**Hand-over: front drive shaft for a 450 to 500 class ATV**

The customer builds four-wheel-drive ATVs and needs the shaft that drives the front gearcase from the transmission. They take 20,000 a year, for new vehicles and spares. Spares compete with copies, so it has to be a cheap product, though a safe one.

**What it connects**
- Front: pinion stub, 18 mm long, with a cross hole for the customer's 6 mm spring pin, 10 mm from the stub's shoulder.
- Rear: transmission shaft with 70 mm of exposed spline.
- Both splines: ISO 4156, 22 teeth, module 1, 30 degrees.
- Pinion shoulder to transmission shaft end: 500 mm along the drive line, ±3 mm for build and flex.
- The shafts are out of line. Each end bends about 10 degrees, equal within 1 degree, and up to 15 on rough ground. Seen from the front, the front bend's plane lies 32 degrees clockwise from the rear one's.

**What it must do**
- Carry peaks of 300 N m both ways, at least 20,000 in its life, with under 0.1 degree of lasting twist.
- Keep output speed within 1 % of input at the normal bends.
- Bend 30 degrees in any direction while it is threaded into the frame.
- Come off with both gearcases in place.

**Room and mass**
- 70 mm swept diameter at the ends. From 120 to 360 mm behind the pinion shoulder there is only a 24 mm channel, open below, and 1 mm of air is wanted all round.
- 2.3 kg at most.

**Surroundings**
Mud, salt, stones and pressure washers, -30 to +80 °C. Black. No servicing of bearings; anything that slides may be greased with an ordinary gun.

**Our means**
The usual driveline shop: machining, broaching, grinding, welding, presses, heat treatment and painting. Suppliers cover castings, forgings, sheet metal, bar and tube, plastics, rubber, springs and standard parts.

---

**What the vehicle asks of the shaft**

1. **Torque.** The peak is 300 N m. A universal joint bent 15 degrees can raise the tube's torque to 300 / cos 15° = 311 N m. The joint at the other end can add a bending moment of up to 311 × tan 15° = 83 N m.

2. **Length.** The shaft must slide back 17 mm to leave the pinion, because the hub will stand 1 mm off the shoulder of the 18 mm stub. It must also absorb ±3 mm in use.

**Two bends and an even speed**

3. **A Cardan joint at each end.** Ball joints would give even speed, but their boots are exposed to stones and would have to fit over a housing within 70 mm. Cardan joints are cheaper and need only small seals. One joint at 10 degrees swings the speed by 1 - cos 10° = 1.5 %, so the second must cancel the first.

4. **Tube yokes set 32 degrees apart.** The offset matches the two planes of bending. With the yokes in line, the errors would add to about 2 × sin 32° × 1.5 = 1.6 %, which fails. With the offset and bends of 10 and 11 degrees, about 0.3 % remains.

**Sliding, and getting it off**

5. **The slide is in the rear yoke.** A telescopic tube would need a splined sleeve in the 24 mm passage. The sleeve of this design is 30 mm across. So the rear yoke has a long barrel that slides on the transmission shaft itself.

6. **Barrel depth.** The joints are 390 mm apart, the front hub ends 48 mm from its joint and the barrel 98 mm from its own: 536 mm overall. The transmission shaft enters by 536 + 1 - 500 = 37 mm, ±3. The barrel is free for 60 mm, so at least 20 mm is left for the 17 mm slide. In use at least 34 mm stays engaged, or 1.5 spline diameters.

**A slim tube at 300 N m**

7. **Tube 21 x 5 mm, S460N.** A 22 mm tube with 0.25 mm of run-out would leave 0.9 mm of air; 21 mm leaves 1.4. The ends are bored to 12 mm for the yokes' spigots, 20 mm deep and so past their thickened part, which gives 300,000 × 10.5 / 17,060 = 185 MPa of shear, or 320 MPa equivalent, against a yield of 460. With a 4 mm wall and ends bored to 14 mm it would be 356 MPa, and 386 at a 15 degree bend, which would cut the reserve there from 1.3 to 1.2. A solid bar would add about 200 g and use nearly all the mass allowance.

8. **Welded through the whole wall.** Each tube yoke has a 12.02 mm spigot that goes 18 mm into the tube. It centres the tube and backs the weld root. A V groove of 50 degrees with a 2 mm root gap lets the weld reach the spigot. Friction welding would be quicker, but it would have to stop at the right angle to hold the 32 degrees; a jig does that simply. At the weld's toe on a plain 21 mm tube, class 100 with slope 5 would give 2,000,000 × (100 / 185)^5 = 92,000 peaks from zero to 300 N m, but only about 92,000 / 2^5 = 2,900 if forward and reverse peaks alternate, as the stress range doubles. So the tube's ends are upset to 25 mm: 311,000 × 12.5 / 36,310 = 107 MPa gives 2,000,000 × (100 / 214)^5 = 45,000 alternating peaks. When the shaft is slid back, the thick part of the front end stops 1 + 48 + 53 + 17 = 119 mm behind the pinion shoulder, and the slim passage starts at 120. That is why the tube yokes' necks end 39 mm from their joints; 6 mm more would push the thick part into the passage.

**Joints that are never serviced**

9. **Needle bearings.** The needles' middles are 36.4 mm apart across the cross, and the tube's 311 N m with its 83 N m of bending makes 322 N m on the cross, so each cup carries 322 / 0.0364 = 8.8 kN. A row of 21 needles, 2 x 7.8 mm, has a static rating of about 44 × (1 - 2 / 13.56) × 21 × 7 × 2 = 11 kN, with 7 mm of effective length.

10. **Cross and cups.** Both are case-hardened 16MnCr5, ground where the needles roll. Each 11.56 mm trunnion has a 4.5 x 15 mm grease well. Two channels in the cup's floor lead the grease to the needles.

11. **Cups held from inside.** Each cup is pressed into its ear, and a C-clip in the cup's groove bears on the ear's inner face. Clips outside the cups would need longer ears. Clips of 1.1 to 1.3 mm in five grades take up the tolerances and set the end play.

12. **Seals.** An NBR ring snaps over each cup's nose. One lip runs on a ground land of the cross, and a dust lip on the shoulder beside it.

**Yokes**

13. **Drop forgings.** At this volume dies pay, and forging gives arms and hub in one piece. The yokes lie flat in the dies, with 5 degrees of draft and machining stock on the working faces. Tube yokes are S355, for welding. The end yokes are C45, since they carry splines and aren't welded.

14. **Ears.** They are 30 mm across and 9 mm thick, 34 mm apart inside. The cross is 44.3 mm long, but one trunnion can be pushed deep into a 20 mm bore while the opposite one swings past the other ear.

15. **Splined bores.** Both are open at each end so that a broach can pass. The slip yoke's bore is then closed by a core plug, pressed in and staked in four places. Its 2 mm hole lets out air and surplus grease. The nipple stands on a boss, because the barrel's 3.25 mm wall is too thin for its 5.5 mm thread.

**Making, at 20,000 shafts a year**

- Tube: sawn from drawn tube; ends upset hot by the forge, and the tube normalised afterwards, because S460N is sure of its 460 MPa only in that state; then bevelled and bored true to the outside.
- Tube yokes: forged; spigot and groove turned; ears faced and bored.
- Front yoke: forged, bored, broached, pin hole drilled.
- Slip yoke: forged, bored, broached; plug seat bored; nipple boss faced and tapped.
- Crosses: forged, turned, drilled, carburised, ground.
- Cups: cold-extruded, turned, carburised, ground.
- Seals: moulded and stripped off a core.
- Clips: blanked from spring strip, ground to thickness, tumbled, phosphated.
- Bought: needles, core plug, black-plated M6 grease nipple, welding wire.
- Black paint, with the fits masked.

**Assembly**

1. Press both tube yokes into the tube in a jig that sets length, angle and root gap. Weld all round in two passes, straighten to 0.25 mm of run-out, and paint.
2. Press and stake the plug into the slip yoke; screw in the nipple.
3. Fill the trunnion wells with grease. Set the needles in grease in the cups and snap on the seals.
4. Swing each cross into its tube yoke, then the end yoke over the two free trunnions.
5. Press in the cups from outside and push the gauged clips into their grooves.
6. Check that both joints swing freely.

**Check against the brief**

- Splines and pin: met. The pin hole is 9 mm from the hub's face, which leaves 1 mm at the shoulder.
- Length and ±3 mm: met, with 34 to 40 mm engaged.
- Removal with the gearcases in place: met, with 3 mm to spare at worst.
- Speed within 1 %: met, about 0.3 %.
- Bend of 30 degrees: met about the cross's axes, 38.5 degrees or more. Between them I expect about 37; to be tested.
- Swept diameter of 70 mm: met, 60 mm about each yoke's own axis.
- Passage of 24 mm with 1 mm of air: met, 1.4 mm.
- Mass of 2.3 kg: met, 2.03 kg.
- Twist under 0.1 degree after 300 N m: to be tested. I expect hundredths of a degree.
- 20,000 peaks: to be tested for peaks from zero in one direction. There I expect the front hub to govern, because the pin hole cuts through its spline. Missed if forward and reverse peaks alternate: the stress range doubles, and though the tube's welds bear about 45,000 such peaks, the front hub must be thicker round its pin hole, by an amount still to be worked out. The whole shaft also needs a test with alternating peaks, since the slim part of the tube sees 185 MPa each way.
- Mud, washing, temperature and unserviced bearings: to be tested.
- Black finish: met, except for the masked fits, which are hidden in use. The nipple is bought black-plated, because plain zinc would show.
- Low cost: not costed.

**Trade-offs I accept**

- The tube costs more than one of S355 with plain ends. At a 15 degree bend, 102 MPa of bending and 191 of shear make 347 MPa. The slim passage forces this, and S355 would have almost no reserve, at 355. S460N, which can be welded too, gives 460 / 347 = 1.3. The section becomes fully plastic only at about 524 N m, against about 404 in S355.
- The edges of the cup bores and of the pin hole will yield slightly at peak torque.
- The cross has small fillets at the seal shoulders, and I expect endless life only to about 215 N m.
- The cups need close bands, js5 in H6, and clips picked by gauge.
- The shaft is straightened but not balanced, so vibration must be checked in the vehicle.

**Still open**

The model below doesn't have this change yet:
- Needed before release: a front hub that is thicker round its pin hole.

design.py (build123d, millimetres) builds the pieces and their assembly, and ends with product, the parts list, where each made piece names the folder of its shop programs. Its other words: bodies: what moves as one, the first standing still; joins: how the copies of a body hold; joints: a tree, each at 0 in the pose drawn; holds_by: the pair that keeps a setting, or hand, or load; stops: copies that meet at the end of a range; order: each copy with the way it comes from, and how far; show: about six seconds of the product at work; stands: false if it is held, hung or bolted down; set: formed after fitting; spins: how it spins; part_of: the larger machine; in_place: wound, tied or threaded where it sits; yearly: how many are made in a year; spec: the ratings, loads, sizes and flows of such a product; tolerances: datums, sizes and fits that matter, by piece.

FILE: design.py
"""Front propeller shaft of an ATV: a welded tube with a Cardan joint at each end."""
from math import acos, asin, atan2, cos, degrees, radians, sin, tan

from build123d import *


UPRIGHT = (Align.CENTER, Align.CENTER, Align.MIN)

# Layout
CENTRES = 390  # from cross to cross
PHASE = 32  # the front tube yoke is welded on this far round from the rear one
HEIGHT = 29.5  # of the tube's axis
FRONT_BEND = (-10, -13)  # about the tube yoke's ears, then about the end yoke's
REAR_BEND = (23, 16)
FRONT_LIMIT, REAR_LIMIT = (38.5, 72.5), (39, 47.5)  # where yoke meets yoke

# All yokes: origin at the cross, ears on X, hub toward -Z, dies parted at Y = 0
DRAFT, STOCK, EAR_STOCK = 5, 1.5, 2.2
EAR_R, EAR_IN, EAR_OUT, EAR_EDGE, EAR_BORE = 15, 17, 26, 3.5, 20
CLIP_FACE, RUN_OUT_R = 13.5, 3  # the ears' inner faces are flat this far past the bore's axis
BORE_LEAD, LEAD_ANGLE = 0.4, 30  # the chamfer that starts a cup in its bore
RIM_EDGE, RIM_STEP, THROAT_R, WAIST_R, BLEND = 1.5, 0.3, 5, 25, 2
SEAM_W, SEAM_H = 2.5, 0.4  # the ridge that the trimmed flash leaves

# Front yoke
HUB_D, HUB_END, HUB_CHAMFER = 34.5, 48, 1.5
PIN_D, PIN_AT, PIN_SINK = 6, 39, 8.5  # takes a spring pin ISO 8752, 6 mm

# Slip yoke
BARREL_D, BARREL_END, BARREL_CHAMFER = 30, 98, 1
PAD_AT, PAD_L, PAD_W, PAD_TOP = 57, 14, 10, 15.5  # an oval pad on the barrel
BOSS_D, BOSS_TOP = 10.5, 17.5  # spot-faced, and high enough for the nipple's whole thread
NIPPLE_AT, NIPPLE_THREAD, NIPPLE_SHANK = 81, 6, 5.5  # DIN 71412 A, M6 x 1
NIPPLE_AF, NIPPLE_HEX, NIPPLE_NECK, NIPPLE_HEAD, NIPPLE_H = 7, 3, 4.4, 6.5, 8
PLUG_D, PLUG_H, PLUG_T, PLUG_TIGHT, PLUG_SEAT = 24, 5, 1, 0.15, 38  # a cup-shaped core plug ends the bore
VENT_D = 2  # lets air and surplus grease out through the plug
STAKES, STAKE_W, STAKE_OVER, STAKE_H, STAKE_CUT = 4, 3, 0.8, 1, 0.4  # lugs shaved down from the seat's wall onto the plug's rim

# Tube yokes and tube
NECK_D, NECK_END, NECK_CHAMFER = 32, 39, 1.5
BEAD_D, BEAD_END, BEAD_CROWN = 27, 48.5, 1  # the weld's cap
ROOT_AT, ROOT_GAP, ROOT_FACE, ROOT_R, BEVEL = 41, 2, 0.8, 0.4, 35  # its V groove, open down to the spigot, which backs the root
SPIGOT_D, SPIGOT_L, SPIGOT_TIGHT, SPIGOT_LEAD = 12, 18, 0.02, 1
TUBE_AT = ROOT_AT + ROOT_GAP
TUBE_D, TUBE_L = 21, CENTRES - 2 * TUBE_AT
TUBE_WALL, TUBE_BORED, TUBE_CHAMFER = 5, SPIGOT_L + 2, 0.3
UPSET_D, UPSET_L, UPSET_FOOT, UPSET_R = 25, 6, 9, 3  # the tube's ends are thickened for the weld, and taper down to TUBE_D at the foot

# Forks. width: half of it; arm: X at the ear; horn: X, depth and radius of the rim's corner; corner: X and depth of the throat's;
# back, floor: depths of rim and throat on the axis; bell: depth at the hub, radius and depth at the shoulder, blend radius
FRONT_FORK = dict(width=17.8, arm=24.7, horn=(24.5, 32, 6), back=38.5, corner=(15.5, 26), floor=29.5, hub=(HUB_D, HUB_END), bell=(39, 25.3, 30, 7))
SLIP_FORK = dict(width=17, arm=24.5, horn=(24, 34, 9), back=41, corner=(16, 26), floor=30.5, hub=(BARREL_D, BARREL_END), bell=(48, 23, 33, 7))
TUBE_FORK = dict(width=16.6, arm=25, horn=(21, 28.5, 5), back=34.5, corner=(13, 24), floor=27, hub=(NECK_D, NECK_END), bell=(38, 20.5, 29.5, 7))

# Spline of the front yoke, ISO 4156 INT 22z x 1m x 30P x 6H; the slip yoke has the same
TEETH, MODULE, PRESSURE = 22, 1, 30
SPLINE_MINOR, SPLINE_MAJOR, MOUTH_D = 21.1, 23.5, 24
SPACE_W = 1.63  # on the pitch circle: class 6H is 1.603 to 1.656, for a shaft's tooth of 1.571 at most

# Bearings
CUP_SUNK, CUP_EDGE, DIMPLE_D, DIMPLE_DEEP = 0.3, 0.4, 10, 0.4
CUP_TIGHT = 0.03  # a cup ground to IT5 in an H6 bore
CUP_L, CUP_FLOOR, CUP_BORE = 13, 3.5, 15.6
CHANNEL_L, CHANNEL_W, CHANNEL_DEEP = 13, 1.2, 0.4  # two cross the floor, and lead grease from the well over the thrust face to the needles
UNDERCUT, UNDERCUT_W = 0.1, 0.8  # the race runs out before the floor
NOSE_D, NOSE_L, NOSE_GROOVE_D, NOSE_GROOVE_W = 18.3, 0.9, 17.7, 1  # the seal snaps over the cup's nose
CUP_AT = EAR_OUT - CUP_SUNK - CUP_L  # its mouth, from the centre of the cross
CLIP_GRADES = (1.1, 1.15, 1.2, 1.25, 1.3)  # ground thicknesses, picked by gauge for an end play of 0.03 to 0.08
CLIP_T, CLIP_ID, CLIP_OD, CLIP_GAP, CLIP_TIP, CLIP_TURN = CLIP_GRADES[2], 18.5, 22.6, 17.6, 0.6, 12
GROOVE_AT, GROOVE_W, GROOVE_D = EAR_IN - CLIP_T - CUP_AT, max(CLIP_GRADES) + 0.1, CLIP_ID + 0.08  # the clip grips its root
NEEDLES, NEEDLE_D, NEEDLE_L, NEEDLE_FLOAT = 21, 2, 7.8, 0.3  # DIN 5402-3, between the cup's floor and a step on the cross
NEEDLE_AT = CUP_L - CUP_FLOOR - NEEDLE_L - NEEDLE_FLOAT / 3
SEAL_D, SEAL_RIM_D, SEAL_GAP, SEAL_GRIP = 19.4, 18.9, 2.5, 0.4  # as moulded; stretched over the nose, it stays fast on its cup and passes through the ear
LIP_ROOT, LIP_TIP, LIP_BENT = 0.9, 0.4, 0.35
PLAY = 0.04  # of a trunnion, across and at its end

# Cross
TRUNNION_D, TRUNNION_EDGE = CUP_BORE - 2 * NEEDLE_D - PLAY, 0.3
TRUNNION_END = CUP_AT + CUP_L - CUP_FLOOR - PLAY
LAND_D, LAND_END = 14, CUP_AT + NEEDLE_AT - 2 * NEEDLE_FLOAT / 3  # the seal runs on it, and its step stops the needles
WELL_D, WELL_DEEP = 4.5, 15  # the store of grease in each trunnion
SHOULDER = CUP_AT - SEAL_GAP
ARM_D, BODY_R, BODY_H = 16, 12.5, 8.5
RING_D, RING_H, RING_EDGE, DISH_D, DISH_FLOOR_D, DISH_DEEP = 19, 2.5, 1, 14, 10, 2  # a raised ring on each face


def fork(width, arm, horn, back, corner, floor, hub, bell):
    """A yoke's forging: two round ears on a U-shaped rim, and a bell that swells into it from the hub."""
    (horn_x, horn_z, horn_r), (corner_x, corner_z), (hub_d, hub_end), (foot, bell_r, shoulder, blend) = horn, corner, hub, bell
    with BuildPart() as ears:
        with BuildSketch(), GridLocations(EAR_IN + EAR_OUT, 0, 2, 1):
            Trapezoid(EAR_OUT - EAR_IN + 2 * EAR_STOCK, 2 * EAR_R, 90 - DRAFT, rotation=180, align=(Align.CENTER, Align.MIN))
        extrude(amount=2 * EAR_R, both=True)
        Cylinder(EAR_R, 4 * EAR_OUT, rotation=(0, 90, 0), mode=Mode.INTERSECT)
        fillet(ears.edges().filter_by(GeomType.ELLIPSE), EAR_EDGE)
    with BuildPart() as body:
        with BuildSketch(Plane.XZ) as profile:
            Polygon((0, -5), (0, -2 * hub_end), (hub_d / 2, -2 * hub_end), (hub_d / 2, -foot), (bell_r, -shoulder), (bell_r, -5), align=None)
            fillet(profile.vertices().filter_by_position(Axis.Y, -foot, -shoulder), blend)
        revolve(axis=Axis.Z)
        with BuildSketch(Plane.YZ):
            flat, end = width - RIM_STEP, -hub_end - STOCK
            Polygon((flat, 0), (-flat, 0), (-flat, end), (0, end - flat * tan(radians(DRAFT))), (flat, end), align=None)
        extrude(amount=2 * EAR_OUT, both=True, mode=Mode.INTERSECT)
        with BuildSketch(Plane.XZ) as throat:
            Polygon((-corner_x - 2.5, -floor - 2.5), (corner_x + 2.5, -floor - 2.5), (arm - 2, 0), (2 - arm, 0), align=None)
        extrude(amount=width, both=True, mode=Mode.SUBTRACT)
    with BuildPart() as yoke:
        with BuildSketch(Plane.XZ) as plan:
            with BuildLine():
                ThreePointArc((-horn_x, -horn_z), (0, -back), (horn_x, -horn_z))
                ThreePointArc((-corner_x, -corner_z), (0, -floor), (corner_x, -corner_z))
                for side in (1, -1):
                    Polyline((side * horn_x, -horn_z), (side * arm, 0), (side * EAR_IN, 0), (side * corner_x, -corner_z))
            make_face()
            for x, z, radius in ((horn_x, horn_z, horn_r), (corner_x, corner_z, THROAT_R)):
                fillet([plan.vertices().sort_by_distance((side * x, -z))[0] for side in (1, -1)], radius)
        extrude(amount=width + 1, taper=DRAFT, dir=(0, -1, 0))
        with BuildSketch(Plane.YZ) as flank:
            waist = EAR_R - 0.7
            Polygon((0, 1), (-waist, 1), (-waist, -3), (-width, 2 - corner_z), (-width, -hub_end), (0, -hub_end), align=None)
            fillet(flank.vertices().filter_by_position(Axis.Y, -corner_z, 0), WAIST_R)
        extrude(amount=2 * EAR_OUT, both=True, mode=Mode.INTERSECT)
        walls = yoke.faces().filter_by(lambda f: abs(f.normal_at().Y) < 0.2 and f.center().Z < -4)
        fillet(walls.edges().filter_by(lambda e: e.bounding_box().max.Y < -width / 2), RIM_EDGE)
        add(ears.part)
        fillet(yoke.edges(Select.NEW).filter_by(lambda e: e.bounding_box().min.Y < -1), BLEND)
        mirror(about=Plane.XZ)
        add(body.part)
        with BuildSketch(Plane.XZ.offset(-SEAM_W / 2)):  # the flash line
            add(profile.sketch_local)
            mirror(about=Plane.YZ)
            Rectangle(4 * EAR_OUT, 2 * hub_end, mode=Mode.INTERSECT)
            add(plan.sketch_local)
            with GridLocations(EAR_IN + EAR_OUT, 0, 2, 1):
                RectangleRounded(EAR_OUT - EAR_IN + 2 * EAR_STOCK, 2 * EAR_R, EAR_EDGE)
            offset(amount=SEAM_H)
            add(throat.sketch_local, mode=Mode.SUBTRACT)
        extrude(amount=SEAM_W)
    return yoke.part


def slip_yoke_forging():
    with BuildPart() as yoke:
        add(fork(**SLIP_FORK))
        foot = BARREL_D / 2 - 2
        with BuildSketch(Plane.ZX.offset(foot)), Locations((-NIPPLE_AT, 0)):
            Circle(BOSS_D / 2)
        extrude(amount=BOSS_TOP + STOCK - foot, taper=2 * DRAFT)
        with BuildSketch(Plane.ZX.offset(foot)), Locations((-PAD_AT, 0)):
            SlotOverall(PAD_L + 1, PAD_W + 1)
        extrude(amount=PAD_TOP - foot, taper=3 * DRAFT)
    return yoke.part


def tube_yoke_forging():
    with BuildPart() as yoke:
        add(fork(**TUBE_FORK))
        with BuildSketch(Plane.XZ) as stub:
            end, r = TUBE_AT + SPIGOT_L + STOCK, SPIGOT_D / 2 + STOCK
            Polygon((0, -NECK_END), (0, -end - 2), (r, -end), (r, -ROOT_AT - 3), (BEAD_D / 2, -ROOT_AT - 0.5), (NECK_D / 2 - 0.5, -NECK_END), align=None)
            fillet(stub.vertices().filter_by_position(Axis.Y, -end, -ROOT_AT), 2)
        revolve(axis=Axis.Z)
    return yoke.part


def machined(forging, *cut):
    """Faces, bores and chamfers the ears, and turns away the outline given as (radius, z) at the hub's end."""
    with BuildPart() as yoke:
        add(forging)
        with BuildSketch(Plane.XZ):
            RectangleRounded(2 * EAR_IN, 2 * (CLIP_FACE + RUN_OUT_R), RUN_OUT_R)
            with Locations((0, CLIP_FACE)):
                Rectangle(2 * EAR_IN, EAR_R)
            with GridLocations(2 * EAR_OUT + EAR_R, 0, 2, 1):
                Rectangle(EAR_R, 3 * EAR_R)
        extrude(amount=2 * EAR_R, both=True, mode=Mode.SUBTRACT)
        with BuildSketch(Plane.XZ):
            r, slope = EAR_BORE / 2, tan(radians(LEAD_ANGLE))
            Polygon((EAR_IN, 0), (EAR_OUT, 0), (EAR_OUT, r + BORE_LEAD), (EAR_OUT - BORE_LEAD / slope, r), (EAR_IN, r), align=None)
            mirror(about=Plane.YZ)
        revolve(axis=Axis.X, mode=Mode.SUBTRACT)
        with BuildSketch(Plane.XZ):
            Polygon(*cut, align=None)
        revolve(axis=Axis.Z, mode=Mode.SUBTRACT)
    return yoke.part


def hub_cut(d, end, edge):
    """The end face of a splined hub with its two chamfers, and the bore."""
    r, mouth = SPLINE_MINOR / 2, MOUTH_D / 2
    return (0, 0), (0, -end - 9), (d / 2 + 1, -end - 9), (d / 2 + 1, edge + 1 - end), (d / 2 - edge, -end), (mouth, -end), (r, mouth - r - end), (r, 0)


def spline_flank():
    """Three points on the involute flank of a tooth space that lies on +X."""
    base, involute = TEETH * MODULE / 2 * cos(radians(PRESSURE)), lambda a: tan(a) - a
    radii = (SPLINE_MINOR / 2 - 0.1, TEETH * MODULE / 2, SPLINE_MAJOR / 2)
    turns = [SPACE_W / (TEETH * MODULE) + involute(radians(PRESSURE)) - involute(acos(base / r)) for r in radii]
    return [(r * cos(a), r * sin(a)) for r, a in zip(radii, turns)]


def spline_spaces(end):
    with BuildSketch() as space:
        with BuildLine():
            flank = ThreePointArc(*spline_flank())
            other = mirror(flank, Plane.XZ).edge()
            Line(flank @ 0, other @ 0)
            Line(flank @ 1, other @ 1)
        make_face()
    with BuildPart() as spaces:
        with BuildSketch(), PolarLocations(0, TEETH, start_angle=180 / TEETH):
            add(space.sketch)
        extrude(amount=end + 1, dir=(0, 0, -1))
    return spaces.part


def make_front_yoke():
    with BuildPart() as yoke:
        add(machined(fork(**FRONT_FORK), *hub_cut(HUB_D, HUB_END, HUB_CHAMFER)))
        add(spline_spaces(HUB_END), mode=Mode.SUBTRACT)
        with Locations(Plane.ZX.offset(FRONT_FORK["width"]) * Pos(-PIN_AT, 0)):
            CounterSinkHole(PIN_D / 2, PIN_SINK / 2, counter_sink_angle=90)
    return yoke.part


def slip_yoke_blank():
    with BuildPart() as yoke:
        add(machined(slip_yoke_forging(), *hub_cut(BARREL_D, BARREL_END, BARREL_CHAMFER)))
        add(spline_spaces(BARREL_END), mode=Mode.SUBTRACT)
        Cylinder(PLUG_D / 2, 2 * PLUG_SEAT, mode=Mode.SUBTRACT)
        with Locations(Plane.ZX.offset(BOSS_TOP) * Pos(-NIPPLE_AT, 0)):
            Cylinder(BOSS_D / 2, 2 * STOCK, align=UPRIGHT, mode=Mode.SUBTRACT)
            Hole(NIPPLE_THREAD / 2, BOSS_TOP / 2)
    return yoke.part


def make_slip_yoke():
    with BuildPart() as yoke:
        add(slip_yoke_blank())
        with Locations((0, 0, PLUG_H - PLUG_SEAT)), PolarLocations(PLUG_D / 2, STAKES, 180 / STAKES):
            Box(2 * STAKE_CUT, STAKE_W, PLUG_H, align=UPRIGHT, mode=Mode.SUBTRACT)
            Box(2 * STAKE_OVER, STAKE_W, STAKE_H, align=UPRIGHT)
    return yoke.part


def neck_profile():
    """The turned end of a tube yoke as (radius, z), from the spigot's tip over the weld groove's flank to the neck."""
    r, tip = (SPIGOT_D + SPIGOT_TIGHT) / 2, -TUBE_AT - SPIGOT_L
    return [(r - SPIGOT_LEAD / 2, tip), (r, tip + SPIGOT_LEAD), (r, -ROOT_AT), (BEAD_D / 2, -NECK_END), (NECK_D / 2 - NECK_CHAMFER, -NECK_END), (NECK_D / 2 + 2, NECK_CHAMFER + 2 - NECK_END)]


def make_tube_yoke():
    tip = -TUBE_AT - SPIGOT_L
    return machined(tube_yoke_forging(), (0, tip), (0, tip - 9), (NECK_D / 2 + 2, tip - 9), *neck_profile()[::-1])


def tube_end():
    """The tube's end as (radius, z) from its face: the mouth's chamfer, the root face and the bevel."""
    r, root = SPIGOT_D / 2, SPIGOT_D / 2 + ROOT_FACE
    return [(r, -TUBE_CHAMFER), (r + TUBE_CHAMFER, 0), (root, 0), (UPSET_D / 2, (root - UPSET_D / 2) * tan(radians(BEVEL)))]


def make_tube():
    half, bore = TUBE_L / 2, TUBE_D / 2 - TUBE_WALL
    foot = (TUBE_D / 2, half - UPSET_FOOT)
    with BuildPart() as tube:
        with BuildSketch(Plane.XZ) as wall:
            Polygon((TUBE_D / 2, 0), foot, (UPSET_D / 2, half - UPSET_L), *[(r, half + z) for r, z in tube_end()[::-1]],
                    (SPIGOT_D / 2, half - TUBE_BORED), (bore, half - TUBE_BORED), (bore, 0), align=None)
            fillet(wall.vertices().sort_by_distance(foot)[0], UPSET_R)
        revolve(axis=Axis.Z)
        mirror(about=Plane.XY)
    return tube.part


def make_bead():
    """The weld metal, in a tube yoke's coordinates: a root pass on the spigot and a cap that fills the groove."""
    r, neck, toe = (SPIGOT_D + SPIGOT_TIGHT) / 2, (BEAD_D / 2, -NECK_END), (UPSET_D / 2, -BEAD_END)
    with BuildPart() as bead:
        with BuildSketch(Plane.XZ) as groove:
            with BuildLine():
                Polyline(neck, (r, -ROOT_AT), *[(max(x, r), z - TUBE_AT) for x, z in tube_end()], toe)
                SagittaArc(neck, toe, BEAD_CROWN)
            make_face()
            fillet(groove.vertices().sort_by_distance((r, -ROOT_AT))[0], ROOT_R)
        revolve(axis=Axis.Z)
    return bead.part


def cross_forging():
    with BuildSketch() as arm:
        r, end = TRUNNION_D / 2 + 1, TRUNNION_END + 1
        Polygon((0, 0), (end + 1, 0), (end, r), (LAND_END + 3, r), (LAND_END + 1, ARM_D / 2), (0, ARM_D / 2), align=None)
        fillet(arm.vertices().sort_by(Axis.X)[-2], STOCK)
    with BuildPart() as cross:
        with BuildSketch(Plane.XZ) as body:
            crest = (RING_D / 2 - RING_H * tan(radians(2 * DRAFT)), BODY_H)
            Polygon((0, 0), (BODY_R, 0), (RING_D / 2, BODY_H - RING_H), crest, (0, BODY_H), align=None)
            fillet(body.vertices().sort_by_distance(crest)[0], RING_EDGE)
            mirror(about=Plane.XZ)
        revolve(axis=Axis.Z)
        with PolarLocations(0, 4):
            add(revolve(arm.sketch, Axis.X, mode=Mode.PRIVATE))
        with Locations(Pos(0, 0, BODY_H), Rot(180, 0, 0) * Pos(0, 0, BODY_H)):
            Cone(DISH_FLOOR_D / 2, DISH_D / 2, DISH_DEEP, align=(Align.CENTER, Align.CENTER, Align.MAX), mode=Mode.SUBTRACT)
    return cross.part


def trunnion_profile():
    """As (radius, distance from the centre of the cross), from the end over the needles' track and the seal's land to the shoulder."""
    r, land, edge = TRUNNION_D / 2, LAND_D / 2, TRUNNION_EDGE
    return [(r - edge, TRUNNION_END), (r, TRUNNION_END - edge), (r, LAND_END), (land - edge, LAND_END), (land, LAND_END - 2 * edge), (land, SHOULDER), (ARM_D / 2 + 1, SHOULDER)]


def make_cross():
    with BuildSketch() as cut:
        well, floor, out = WELL_D / 2, TRUNNION_END - WELL_DEEP, TRUNNION_END + 5
        Polygon((floor - well * tan(radians(20)), 0), (out, 0), (out, ARM_D / 2 + 1), *[(x, r) for r, x in trunnion_profile()[::-1]], (TRUNNION_END, well), (floor, well), align=None)
        fillet([cut.vertices().sort_by_distance(root)[0] for root in ((LAND_END, TRUNNION_D / 2), (SHOULDER, LAND_D / 2))], TRUNNION_EDGE)
    with BuildPart() as cross:
        add(cross_forging())
        with PolarLocations(0, 4):
            add(revolve(cut.sketch, Axis.X, mode=Mode.PRIVATE), mode=Mode.SUBTRACT)
    return cross.part


def make_cup():
    r, race, floor, seat = (EAR_BORE + CUP_TIGHT) / 2, CUP_BORE / 2, CUP_L - CUP_FLOOR, NOSE_L + NOSE_GROOVE_W
    with BuildPart() as cup:
        with BuildSketch(Plane.XZ) as wall:
            Polygon((race, 0), (NOSE_D / 2, 0), (NOSE_D / 2, seat), (r, seat), (r, CUP_L), (DIMPLE_D / 2, CUP_L), (DIMPLE_D / 2 - DIMPLE_DEEP, CUP_L - DIMPLE_DEEP),
                    (0, CUP_L - DIMPLE_DEEP), (0, floor), (race + UNDERCUT, floor), (race + UNDERCUT, floor - UNDERCUT_W + 3 * UNDERCUT), (race, floor - UNDERCUT_W), align=None)
            fillet(wall.vertices().sort_by_distance((r, CUP_L))[0], CUP_EDGE)
            chamfer([wall.vertices().sort_by_distance(corner)[0] for corner in ((NOSE_D / 2, 0), (r, seat))], CUP_EDGE)
            for d, z, width in ((NOSE_GROOVE_D, NOSE_L, NOSE_GROOVE_W), (GROOVE_D, GROOVE_AT, GROOVE_W)):
                with Locations((d / 2, z)):
                    Rectangle(r, width, align=Align.MIN, mode=Mode.SUBTRACT)
        revolve(axis=Axis.Z)
        with Locations((0, 0, floor)), PolarLocations(0, 2, angular_range=180):
            Box(CHANNEL_L, CHANNEL_W, CHANNEL_DEEP, align=UPRIGHT, mode=Mode.SUBTRACT)
    return cup.part

def make_seal():
    """Lies on the cup's mouth at z = 0, with a bead in the nose's groove. One lip presses on the land of the cross, and a dust lip bends on its shoulder."""
    outer, skirt, bead = SEAL_D / 2, NOSE_D / 2 - SEAL_GRIP, NOSE_GROOVE_D / 2 - SEAL_GRIP
    heel, lip, dust, low = CUP_BORE / 2 + LIP_TIP / 2, LAND_D / 2 - LIP_BENT, LAND_D / 2 + LIP_TIP, -SEAL_GAP - LIP_BENT
    with BuildPart() as seal:
        with BuildSketch(Plane.XZ):
            Polygon((heel, 0), (lip, -LIP_ROOT + LIP_TIP / 2), (lip, -LIP_ROOT - LIP_TIP / 2), (heel + LIP_TIP, -LIP_ROOT), (dust, low + LIP_TIP), (dust, low), (dust + LIP_TIP, low), (outer, -LIP_ROOT),
                    (SEAL_RIM_D / 2, NOSE_L + NOSE_GROOVE_W), (skirt + CUP_EDGE / 2, NOSE_L + NOSE_GROOVE_W), (bead, NOSE_L + NOSE_GROOVE_W / 2), (bead, NOSE_L), (skirt, NOSE_L), (skirt, 0), align=None)
        revolve(axis=Axis.Z)
    return seal.part


def make_clip():
    """Opens toward +X."""
    with BuildPart() as clip:
        with BuildSketch() as ring:
            Circle(CLIP_OD / 2)
            Circle(CLIP_ID / 2, mode=Mode.SUBTRACT)
            Rectangle(CLIP_OD, CLIP_GAP, align=(Align.MIN, Align.CENTER), mode=Mode.SUBTRACT)
            with Locations((CLIP_OD / 4, 0)):
                Rectangle(CLIP_OD, CLIP_OD, align=(Align.MIN, Align.CENTER), mode=Mode.SUBTRACT)
            fillet(ring.vertices().group_by(Axis.X)[-1], CLIP_TIP)
        extrude(amount=CLIP_T)
    return clip.part

def make_needle():
    with BuildPart() as needle:
        Cylinder(NEEDLE_D / 2, NEEDLE_L, align=UPRIGHT)
    return needle.part


def make_plug():
    with BuildPart() as plug:
        Cylinder((PLUG_D + PLUG_TIGHT) / 2, PLUG_H, align=UPRIGHT)
        fillet(plug.edges().sort_by(Axis.Z)[0], 1.5 * PLUG_T)
        offset(amount=-PLUG_T, openings=plug.faces().sort_by(Axis.Z)[-1])
        Hole(VENT_D / 2)
    return plug.part


def make_nipple():
    shank, neck = NIPPLE_THREAD / 2, (NIPPLE_NECK / 2, NIPPLE_HEX + 1)
    tip = (NIPPLE_HEAD / 4, NIPPLE_H)
    with BuildPart() as nipple:
        with BuildSketch():
            RegularPolygon(NIPPLE_AF / 2, 6, major_radius=False)
        extrude(amount=NIPPLE_HEX)
        with BuildSketch(Plane.XZ):
            with BuildLine():
                Polyline(tip, (0, NIPPLE_H), (0, -NIPPLE_SHANK), (shank, -NIPPLE_SHANK), (shank, NIPPLE_HEX), neck)
                ThreePointArc(neck, (NIPPLE_HEAD / 2, (neck[1] + NIPPLE_H) / 2), tip)
            make_face()
        revolve(axis=Axis.Z)
        with Locations((0, 0, NIPPLE_H)):
            Hole(1, 0.5)
    return nipple.part


# Where the yokes and crosses stand
FRONT = Pos(0, 0, HEIGHT) * Rot(0, PHASE - 90, 0) * Rot(90, 0, 0)
REAR = Pos(0, CENTRES, HEIGHT) * Rot(0, -90, 0) * Rot(-90, 0, 0)
FRONT_CROSS, REAR_CROSS = FRONT * Rot(FRONT_BEND[0], 0, 0), REAR * Rot(REAR_BEND[0], 0, 0)
FACING = Rot(0, 0, 90) * Rot(180, 0, 0)
FRONT_YOKE = FRONT_CROSS * Rot(0, FRONT_BEND[1], 0) * FACING
SLIP_YOKE = REAR_CROSS * Rot(0, REAR_BEND[1], 0) * FACING
# The mouths of the eight cups: Z out through the ear, X toward the yoke's hub
SEATS = [yoke * Rot(0, 0, turn) * Rot(0, 90, 0) * Pos(0, 0, CUP_AT) for yoke in (FRONT, REAR, FRONT_YOKE, SLIP_YOKE) for turn in (0, 180)]
ROW = PolarLocations((CUP_BORE - NEEDLE_D - PLAY / 2) / 2, NEEDLES).locations

if __name__ == "__main__":
    tube_yoke, bead, cross, cup, seal, clip, needle = make_tube_yoke(), make_bead(), make_cross(), make_cup(), make_seal(), make_clip(), make_needle()
    assembly = Compound(children=[
        Pos(0, CENTRES / 2, HEIGHT) * Rot(90, 0, 0) * make_tube(),  # Tube-1
        FRONT * tube_yoke,  # Tube yoke-1
        REAR * tube_yoke,  # Tube yoke-2
        *[yoke * bead for yoke in (FRONT, REAR)],  # Weld bead
        FRONT_YOKE * make_front_yoke(),  # Front yoke-1
        SLIP_YOKE * make_slip_yoke(),  # Slip yoke-1
        FRONT_CROSS * cross,  # Cross-1
        REAR_CROSS * cross,  # Cross-2
        *[seat * cup for seat in SEATS],  # Bearing cup
        *[seat * seal for seat in SEATS],  # Cup seal
        *[seat * Pos(0, 0, GROOVE_AT) * Rot(0, 0, CLIP_TURN) * clip for seat in SEATS],  # C-clip
        *[seat * place * Pos(0, 0, NEEDLE_AT) * needle for seat in SEATS for place in ROW],  # Needle roller
        SLIP_YOKE * Pos(0, 0, -PLUG_SEAT) * make_plug(),  # Core plug-1
        SLIP_YOKE * Pos(0, BOSS_TOP, -NIPPLE_AT) * Rot(-90, 0, 0) * make_nipple(),  # Grease nipple-1
    ])


def point(place, x=0, y=0, z=0):
    return list((place * Pos(x, y, z)).position)


def way(place, x=0, y=0, z=0):
    """A direction of a placed piece, in the product's frame."""
    return list((place * Pos(x, y, z)).position - place.position)


def needles(k):
    return [f"Needle roller-{(k - 1) * NEEDLES + n + 1}" for n in range(NEEDLES)]


def bearings(*numbers):
    return [copy for k in numbers for copy in (f"Bearing cup-{k}", f"Cup seal-{k}", f"C-clip-{k}", *needles(k))]


def swung(copy, yoke, sense=1):
    """One trunnion goes deep into an ear, the other swings past the far ear. sense is 1 if the cross moves, -1 if the yoke does."""
    push, pivot, swing, drift, lift, far = Vector(-7.8, 1.5, 0.9), Vector(-16.8, 0, 8.3), 34, 1.4, Vector(10, 4, 9.3), 2000
    across = Vector(-push.Y, push.X)
    leaving = yoke if sense > 0 else yoke * Rot(0, swing, 0)
    return {"put": [copy], "turn": {"at": point(yoke, *(across.cross(push).normalized() * far)), "axis": way(yoke, *across), "angle": sense * degrees(push.length / far)},
            "lead": drift * 360 / swing, "at": point(yoke, *(pivot if sense > 0 else pivot - push)),
            "path": [way(yoke, y=-sense * drift), way(leaving, *(lift * sense)), way(leaving, z=sense * 30)]}


def fitted(k):
    """Cup k and its trunnion's well are filled with grease. The cup takes needles and seal, is pressed in, and gets the clip that was gauged for
    its yoke and cross. On the inside of a bend the clip comes in over the face of the cross."""
    seat = SEATS[k - 1] * Rot(0, 0, CLIP_TURN)
    moves = [(-11, 0, 0), (-4, 0, -12), (-2, 0, -19), (-8, -24, 0)] if k in INSIDE_BEND else [(-45, 0, 0)]
    rows = [{"put": needles(k)[n::3], "from": way(seat, z=-1), "travel": 12} for n in range(3)]
    return [{"group": f"bearing {k}", "steps": [{"put": [f"Bearing cup-{k}"]}, *rows, {"put": [f"Cup seal-{k}"], "from": way(seat, z=-1), "travel": 5}]},
            {"put": [f"@bearing {k}"], "from": way(seat, z=1), "travel": 20},
            {"put": [f"C-clip-{k}"], "path": [way(seat, *move) for move in moves]}]


def running(turn):
    """The joints' angles after the tube has turned so far, while both end yokes keep pointing the same way."""
    move = {"spin": turn}
    for end, place, yoke, bend in (("front", FRONT, FRONT_YOKE, FRONT_BEND), ("rear", REAR, SLIP_YOKE, REAR_BEND)):
        aim = Vector(way(yoke, z=-1)).rotate(Axis.Y, -turn)
        x, y, z = (aim.dot(Vector(way(place, *unit))) for unit in ((1, 0, 0), (0, 1, 0), (0, 0, 1)))
        move |= {f"{end} cross": degrees(atan2(-y, z)) - bend[0], f"{end} yoke": degrees(asin(x)) - bend[1]}
    return move


YOKES = ("Tube yoke-1", "Tube yoke-2", "Front yoke-1", "Slip yoke-1")  # two cups each, in this order
INSIDE_BEND, OUTSIDE_BEND = (5, 2, 8, 3), (1, 6, 4, 7)
# Hinges: the body that moves, the one it hangs on, centre, axis, bend as drawn, limit, and the two yokes that meet there
HINGES = [("front cross", "shaft", FRONT, way(FRONT, x=1), FRONT_BEND[0], FRONT_LIMIT[0], ["Front yoke-1", "Tube yoke-1"]),
          ("front yoke", "front cross", FRONT, way(FRONT_CROSS, y=1), FRONT_BEND[1], FRONT_LIMIT[1], ["Front yoke-1", "Tube yoke-1"]),
          ("rear cross", "shaft", REAR, way(REAR, x=1), REAR_BEND[0], REAR_LIMIT[0], ["Slip yoke-1", "Tube yoke-2"]),
          ("rear yoke", "rear cross", REAR, way(REAR_CROSS, y=1), REAR_BEND[1], REAR_LIMIT[1], ["Slip yoke-1", "Tube yoke-2"])]
WELDABLE = {"material": "structural steel S355", "finish": "black paint"}
FORGED = {"material": "steel C45", "finish": "black paint"}
HARD = {"material": "case-hardening steel 16MnCr5", "finish": "black paint"}
product = {
    "name": "ATV front propeller shaft",
    "yearly": 20000,
    "part_of": "four-wheel drive of an ATV",
    "stands": False,
    "pieces": {
        "Tube": {"folder": "tube", **WELDABLE, "material": "structural steel S460N"},
        "Tube yoke": {"folder": "tube_yoke", **WELDABLE},
        "Front yoke": {"folder": "front_yoke", **FORGED},
        "Slip yoke": {"folder": "slip_yoke", **FORGED, "set": True},
        "Cross": {"folder": "cross", **HARD},
        "Bearing cup": {"folder": "bearing_cup", **HARD},
        "Cup seal": {"folder": "cup_seal", "material": "rubber NBR", "finish": "black rubber"},
        "C-clip": {"folder": "c_clip", "material": "spring steel", "finish": "blackened steel"},
        "Needle roller": {"bought": "needle roller DIN 5402-3, 2 x 7.8, hardened and ground", "material": "bearing steel 100Cr6", "finish": "steel", "grams": 0.19},
        "Weld bead": {"bought": "MIG filler wire ISO 14341-A G 46 4 M21 4Si1, as laid", **WELDABLE, "grams": 22},  # the weld metal is drawn as a ring of its own
        "Core plug": {"bought": "cup-shaped core plug 24 x 5 for slip yokes, with a relief hole", "material": "steel DC01", "finish": "black paint", "grams": 6},
        "Grease nipple": {"bought": "grease nipple DIN 71412 A, M6 x 1, black-plated", "material": "free-cutting steel 11SMnPb30", "finish": "blackened steel", "grams": 3,
                          "threads": [{"male": True, "d": NIPPLE_THREAD, "pitch": 1, "from": [0, 0, 0], "to": [0, 0, -NIPPLE_SHANK]}]},  # a self-locking taper, drawn parallel
    },
    "tolerances": {  # the cups' press fit
        "Bearing cup": {"features": [{"at": [(EAR_BORE + CUP_TIGHT) / 2, 0, CUP_L - CUP_FLOOR], "size": "js5"}]},
        **{yoke: {"features": [{"at": [side * (EAR_IN + EAR_OUT) / 2, 0, 0], "size": "H6"} for side in (1, -1)]} for yoke in ("Tube yoke", "Front yoke", "Slip yoke")},
    },
    "bodies": {  # the needles roll in grease between cup and trunnion, but are listed with their cups
        "shaft": ["Tube-1", "Tube yoke-1", "Tube yoke-2", "Weld bead-1", "Weld bead-2", *bearings(1, 2, 3, 4)],
        "front cross": ["Cross-1"],
        "front yoke": ["Front yoke-1", *bearings(5, 6)],
        "rear cross": ["Cross-2"],
        "rear yoke": ["Slip yoke-1", "Core plug-1", "Grease nipple-1", *bearings(7, 8)],
    },
    "joins": [
        *[[yoke, "Tube-1", how] for yoke in YOKES[:2] for how in ("press", "weld")],  # MIG all round in two passes, through the whole wall; then straightened
        *[[f"Weld bead-{k}", side, "weld"] for k in (1, 2) for side in (YOKES[k - 1], "Tube-1")],
        ["Core plug-1", "Slip yoke-1", "press"],
        ["Slip yoke-1", "Core plug-1", "stake"],
        *[[f"Bearing cup-{k}", YOKES[(k - 1) // 2], "press"] for k in range(1, 9)],
        *[[f"Cup seal-{k}", f"Bearing cup-{k}", "snap"] for k in range(1, 9)],
        *[[f"C-clip-{k}", f"Bearing cup-{k}", "snap"] for k in range(1, 9)],
    ],
    # In the vehicle two splined shafts set the bends, and the slip yoke slides on one of them; off it only the seals' drag holds a bend
    "joints": [{"name": moves, "type": "hinge", "on": on, "moves": moves, "at": point(place), "axis": axis, "range": [-limit - bend, limit - bend], "holds_by": "load"}
               for moves, on, place, axis, bend, limit, _ in HINGES],
    "stops": [{"joint": moves, "at": side * limit - bend, "between": yokes} for moves, *_, bend, limit, yokes in HINGES for side in (-1, 1)],
    "spins": {"axis": [0, 1, 0], "at": point(FRONT)},  # it is carried and driven by the vehicle's shafts and does not spin freely
    "order": [
        {"put": ["Tube-1"]},
        {"put": ["Tube yoke-1"], "from": [0, -1, 0], "travel": 25},  # a jig sets length, phase and root gap
        {"put": ["Tube yoke-2"], "from": [0, 1, 0], "travel": 25},
        {"put": ["Weld bead-1", "Weld bead-2"], "in_place": "poured"},  # laid molten by the torch
        swung("Cross-1", FRONT),
        swung("Front yoke-1", FRONT_YOKE * Rot(0, 0, 180), -1),
        swung("Cross-2", REAR),
        {"group": "slip yoke", "steps": [{"put": ["Slip yoke-1"]}, {"put": ["Core plug-1"], "from": way(SLIP_YOKE, z=1), "travel": 60},
                                         {"put": ["Grease nipple-1"], "from": way(SLIP_YOKE, y=1), "travel": 10}]},
        swung("@slip yoke", SLIP_YOKE, -1),
        *[step for k in INSIDE_BEND + OUTSIDE_BEND for step in fitted(k)],
    ],
    "spec": {"grams": 2030, "loads": [{"joint": "spin", "newton_metres": 300}]},  # peak torque from spline to spline, put on the spin
    "show": [{"move": running(turn), "seconds": 0.2, "steady": True} for turn in range(30, 721, 30)],
}
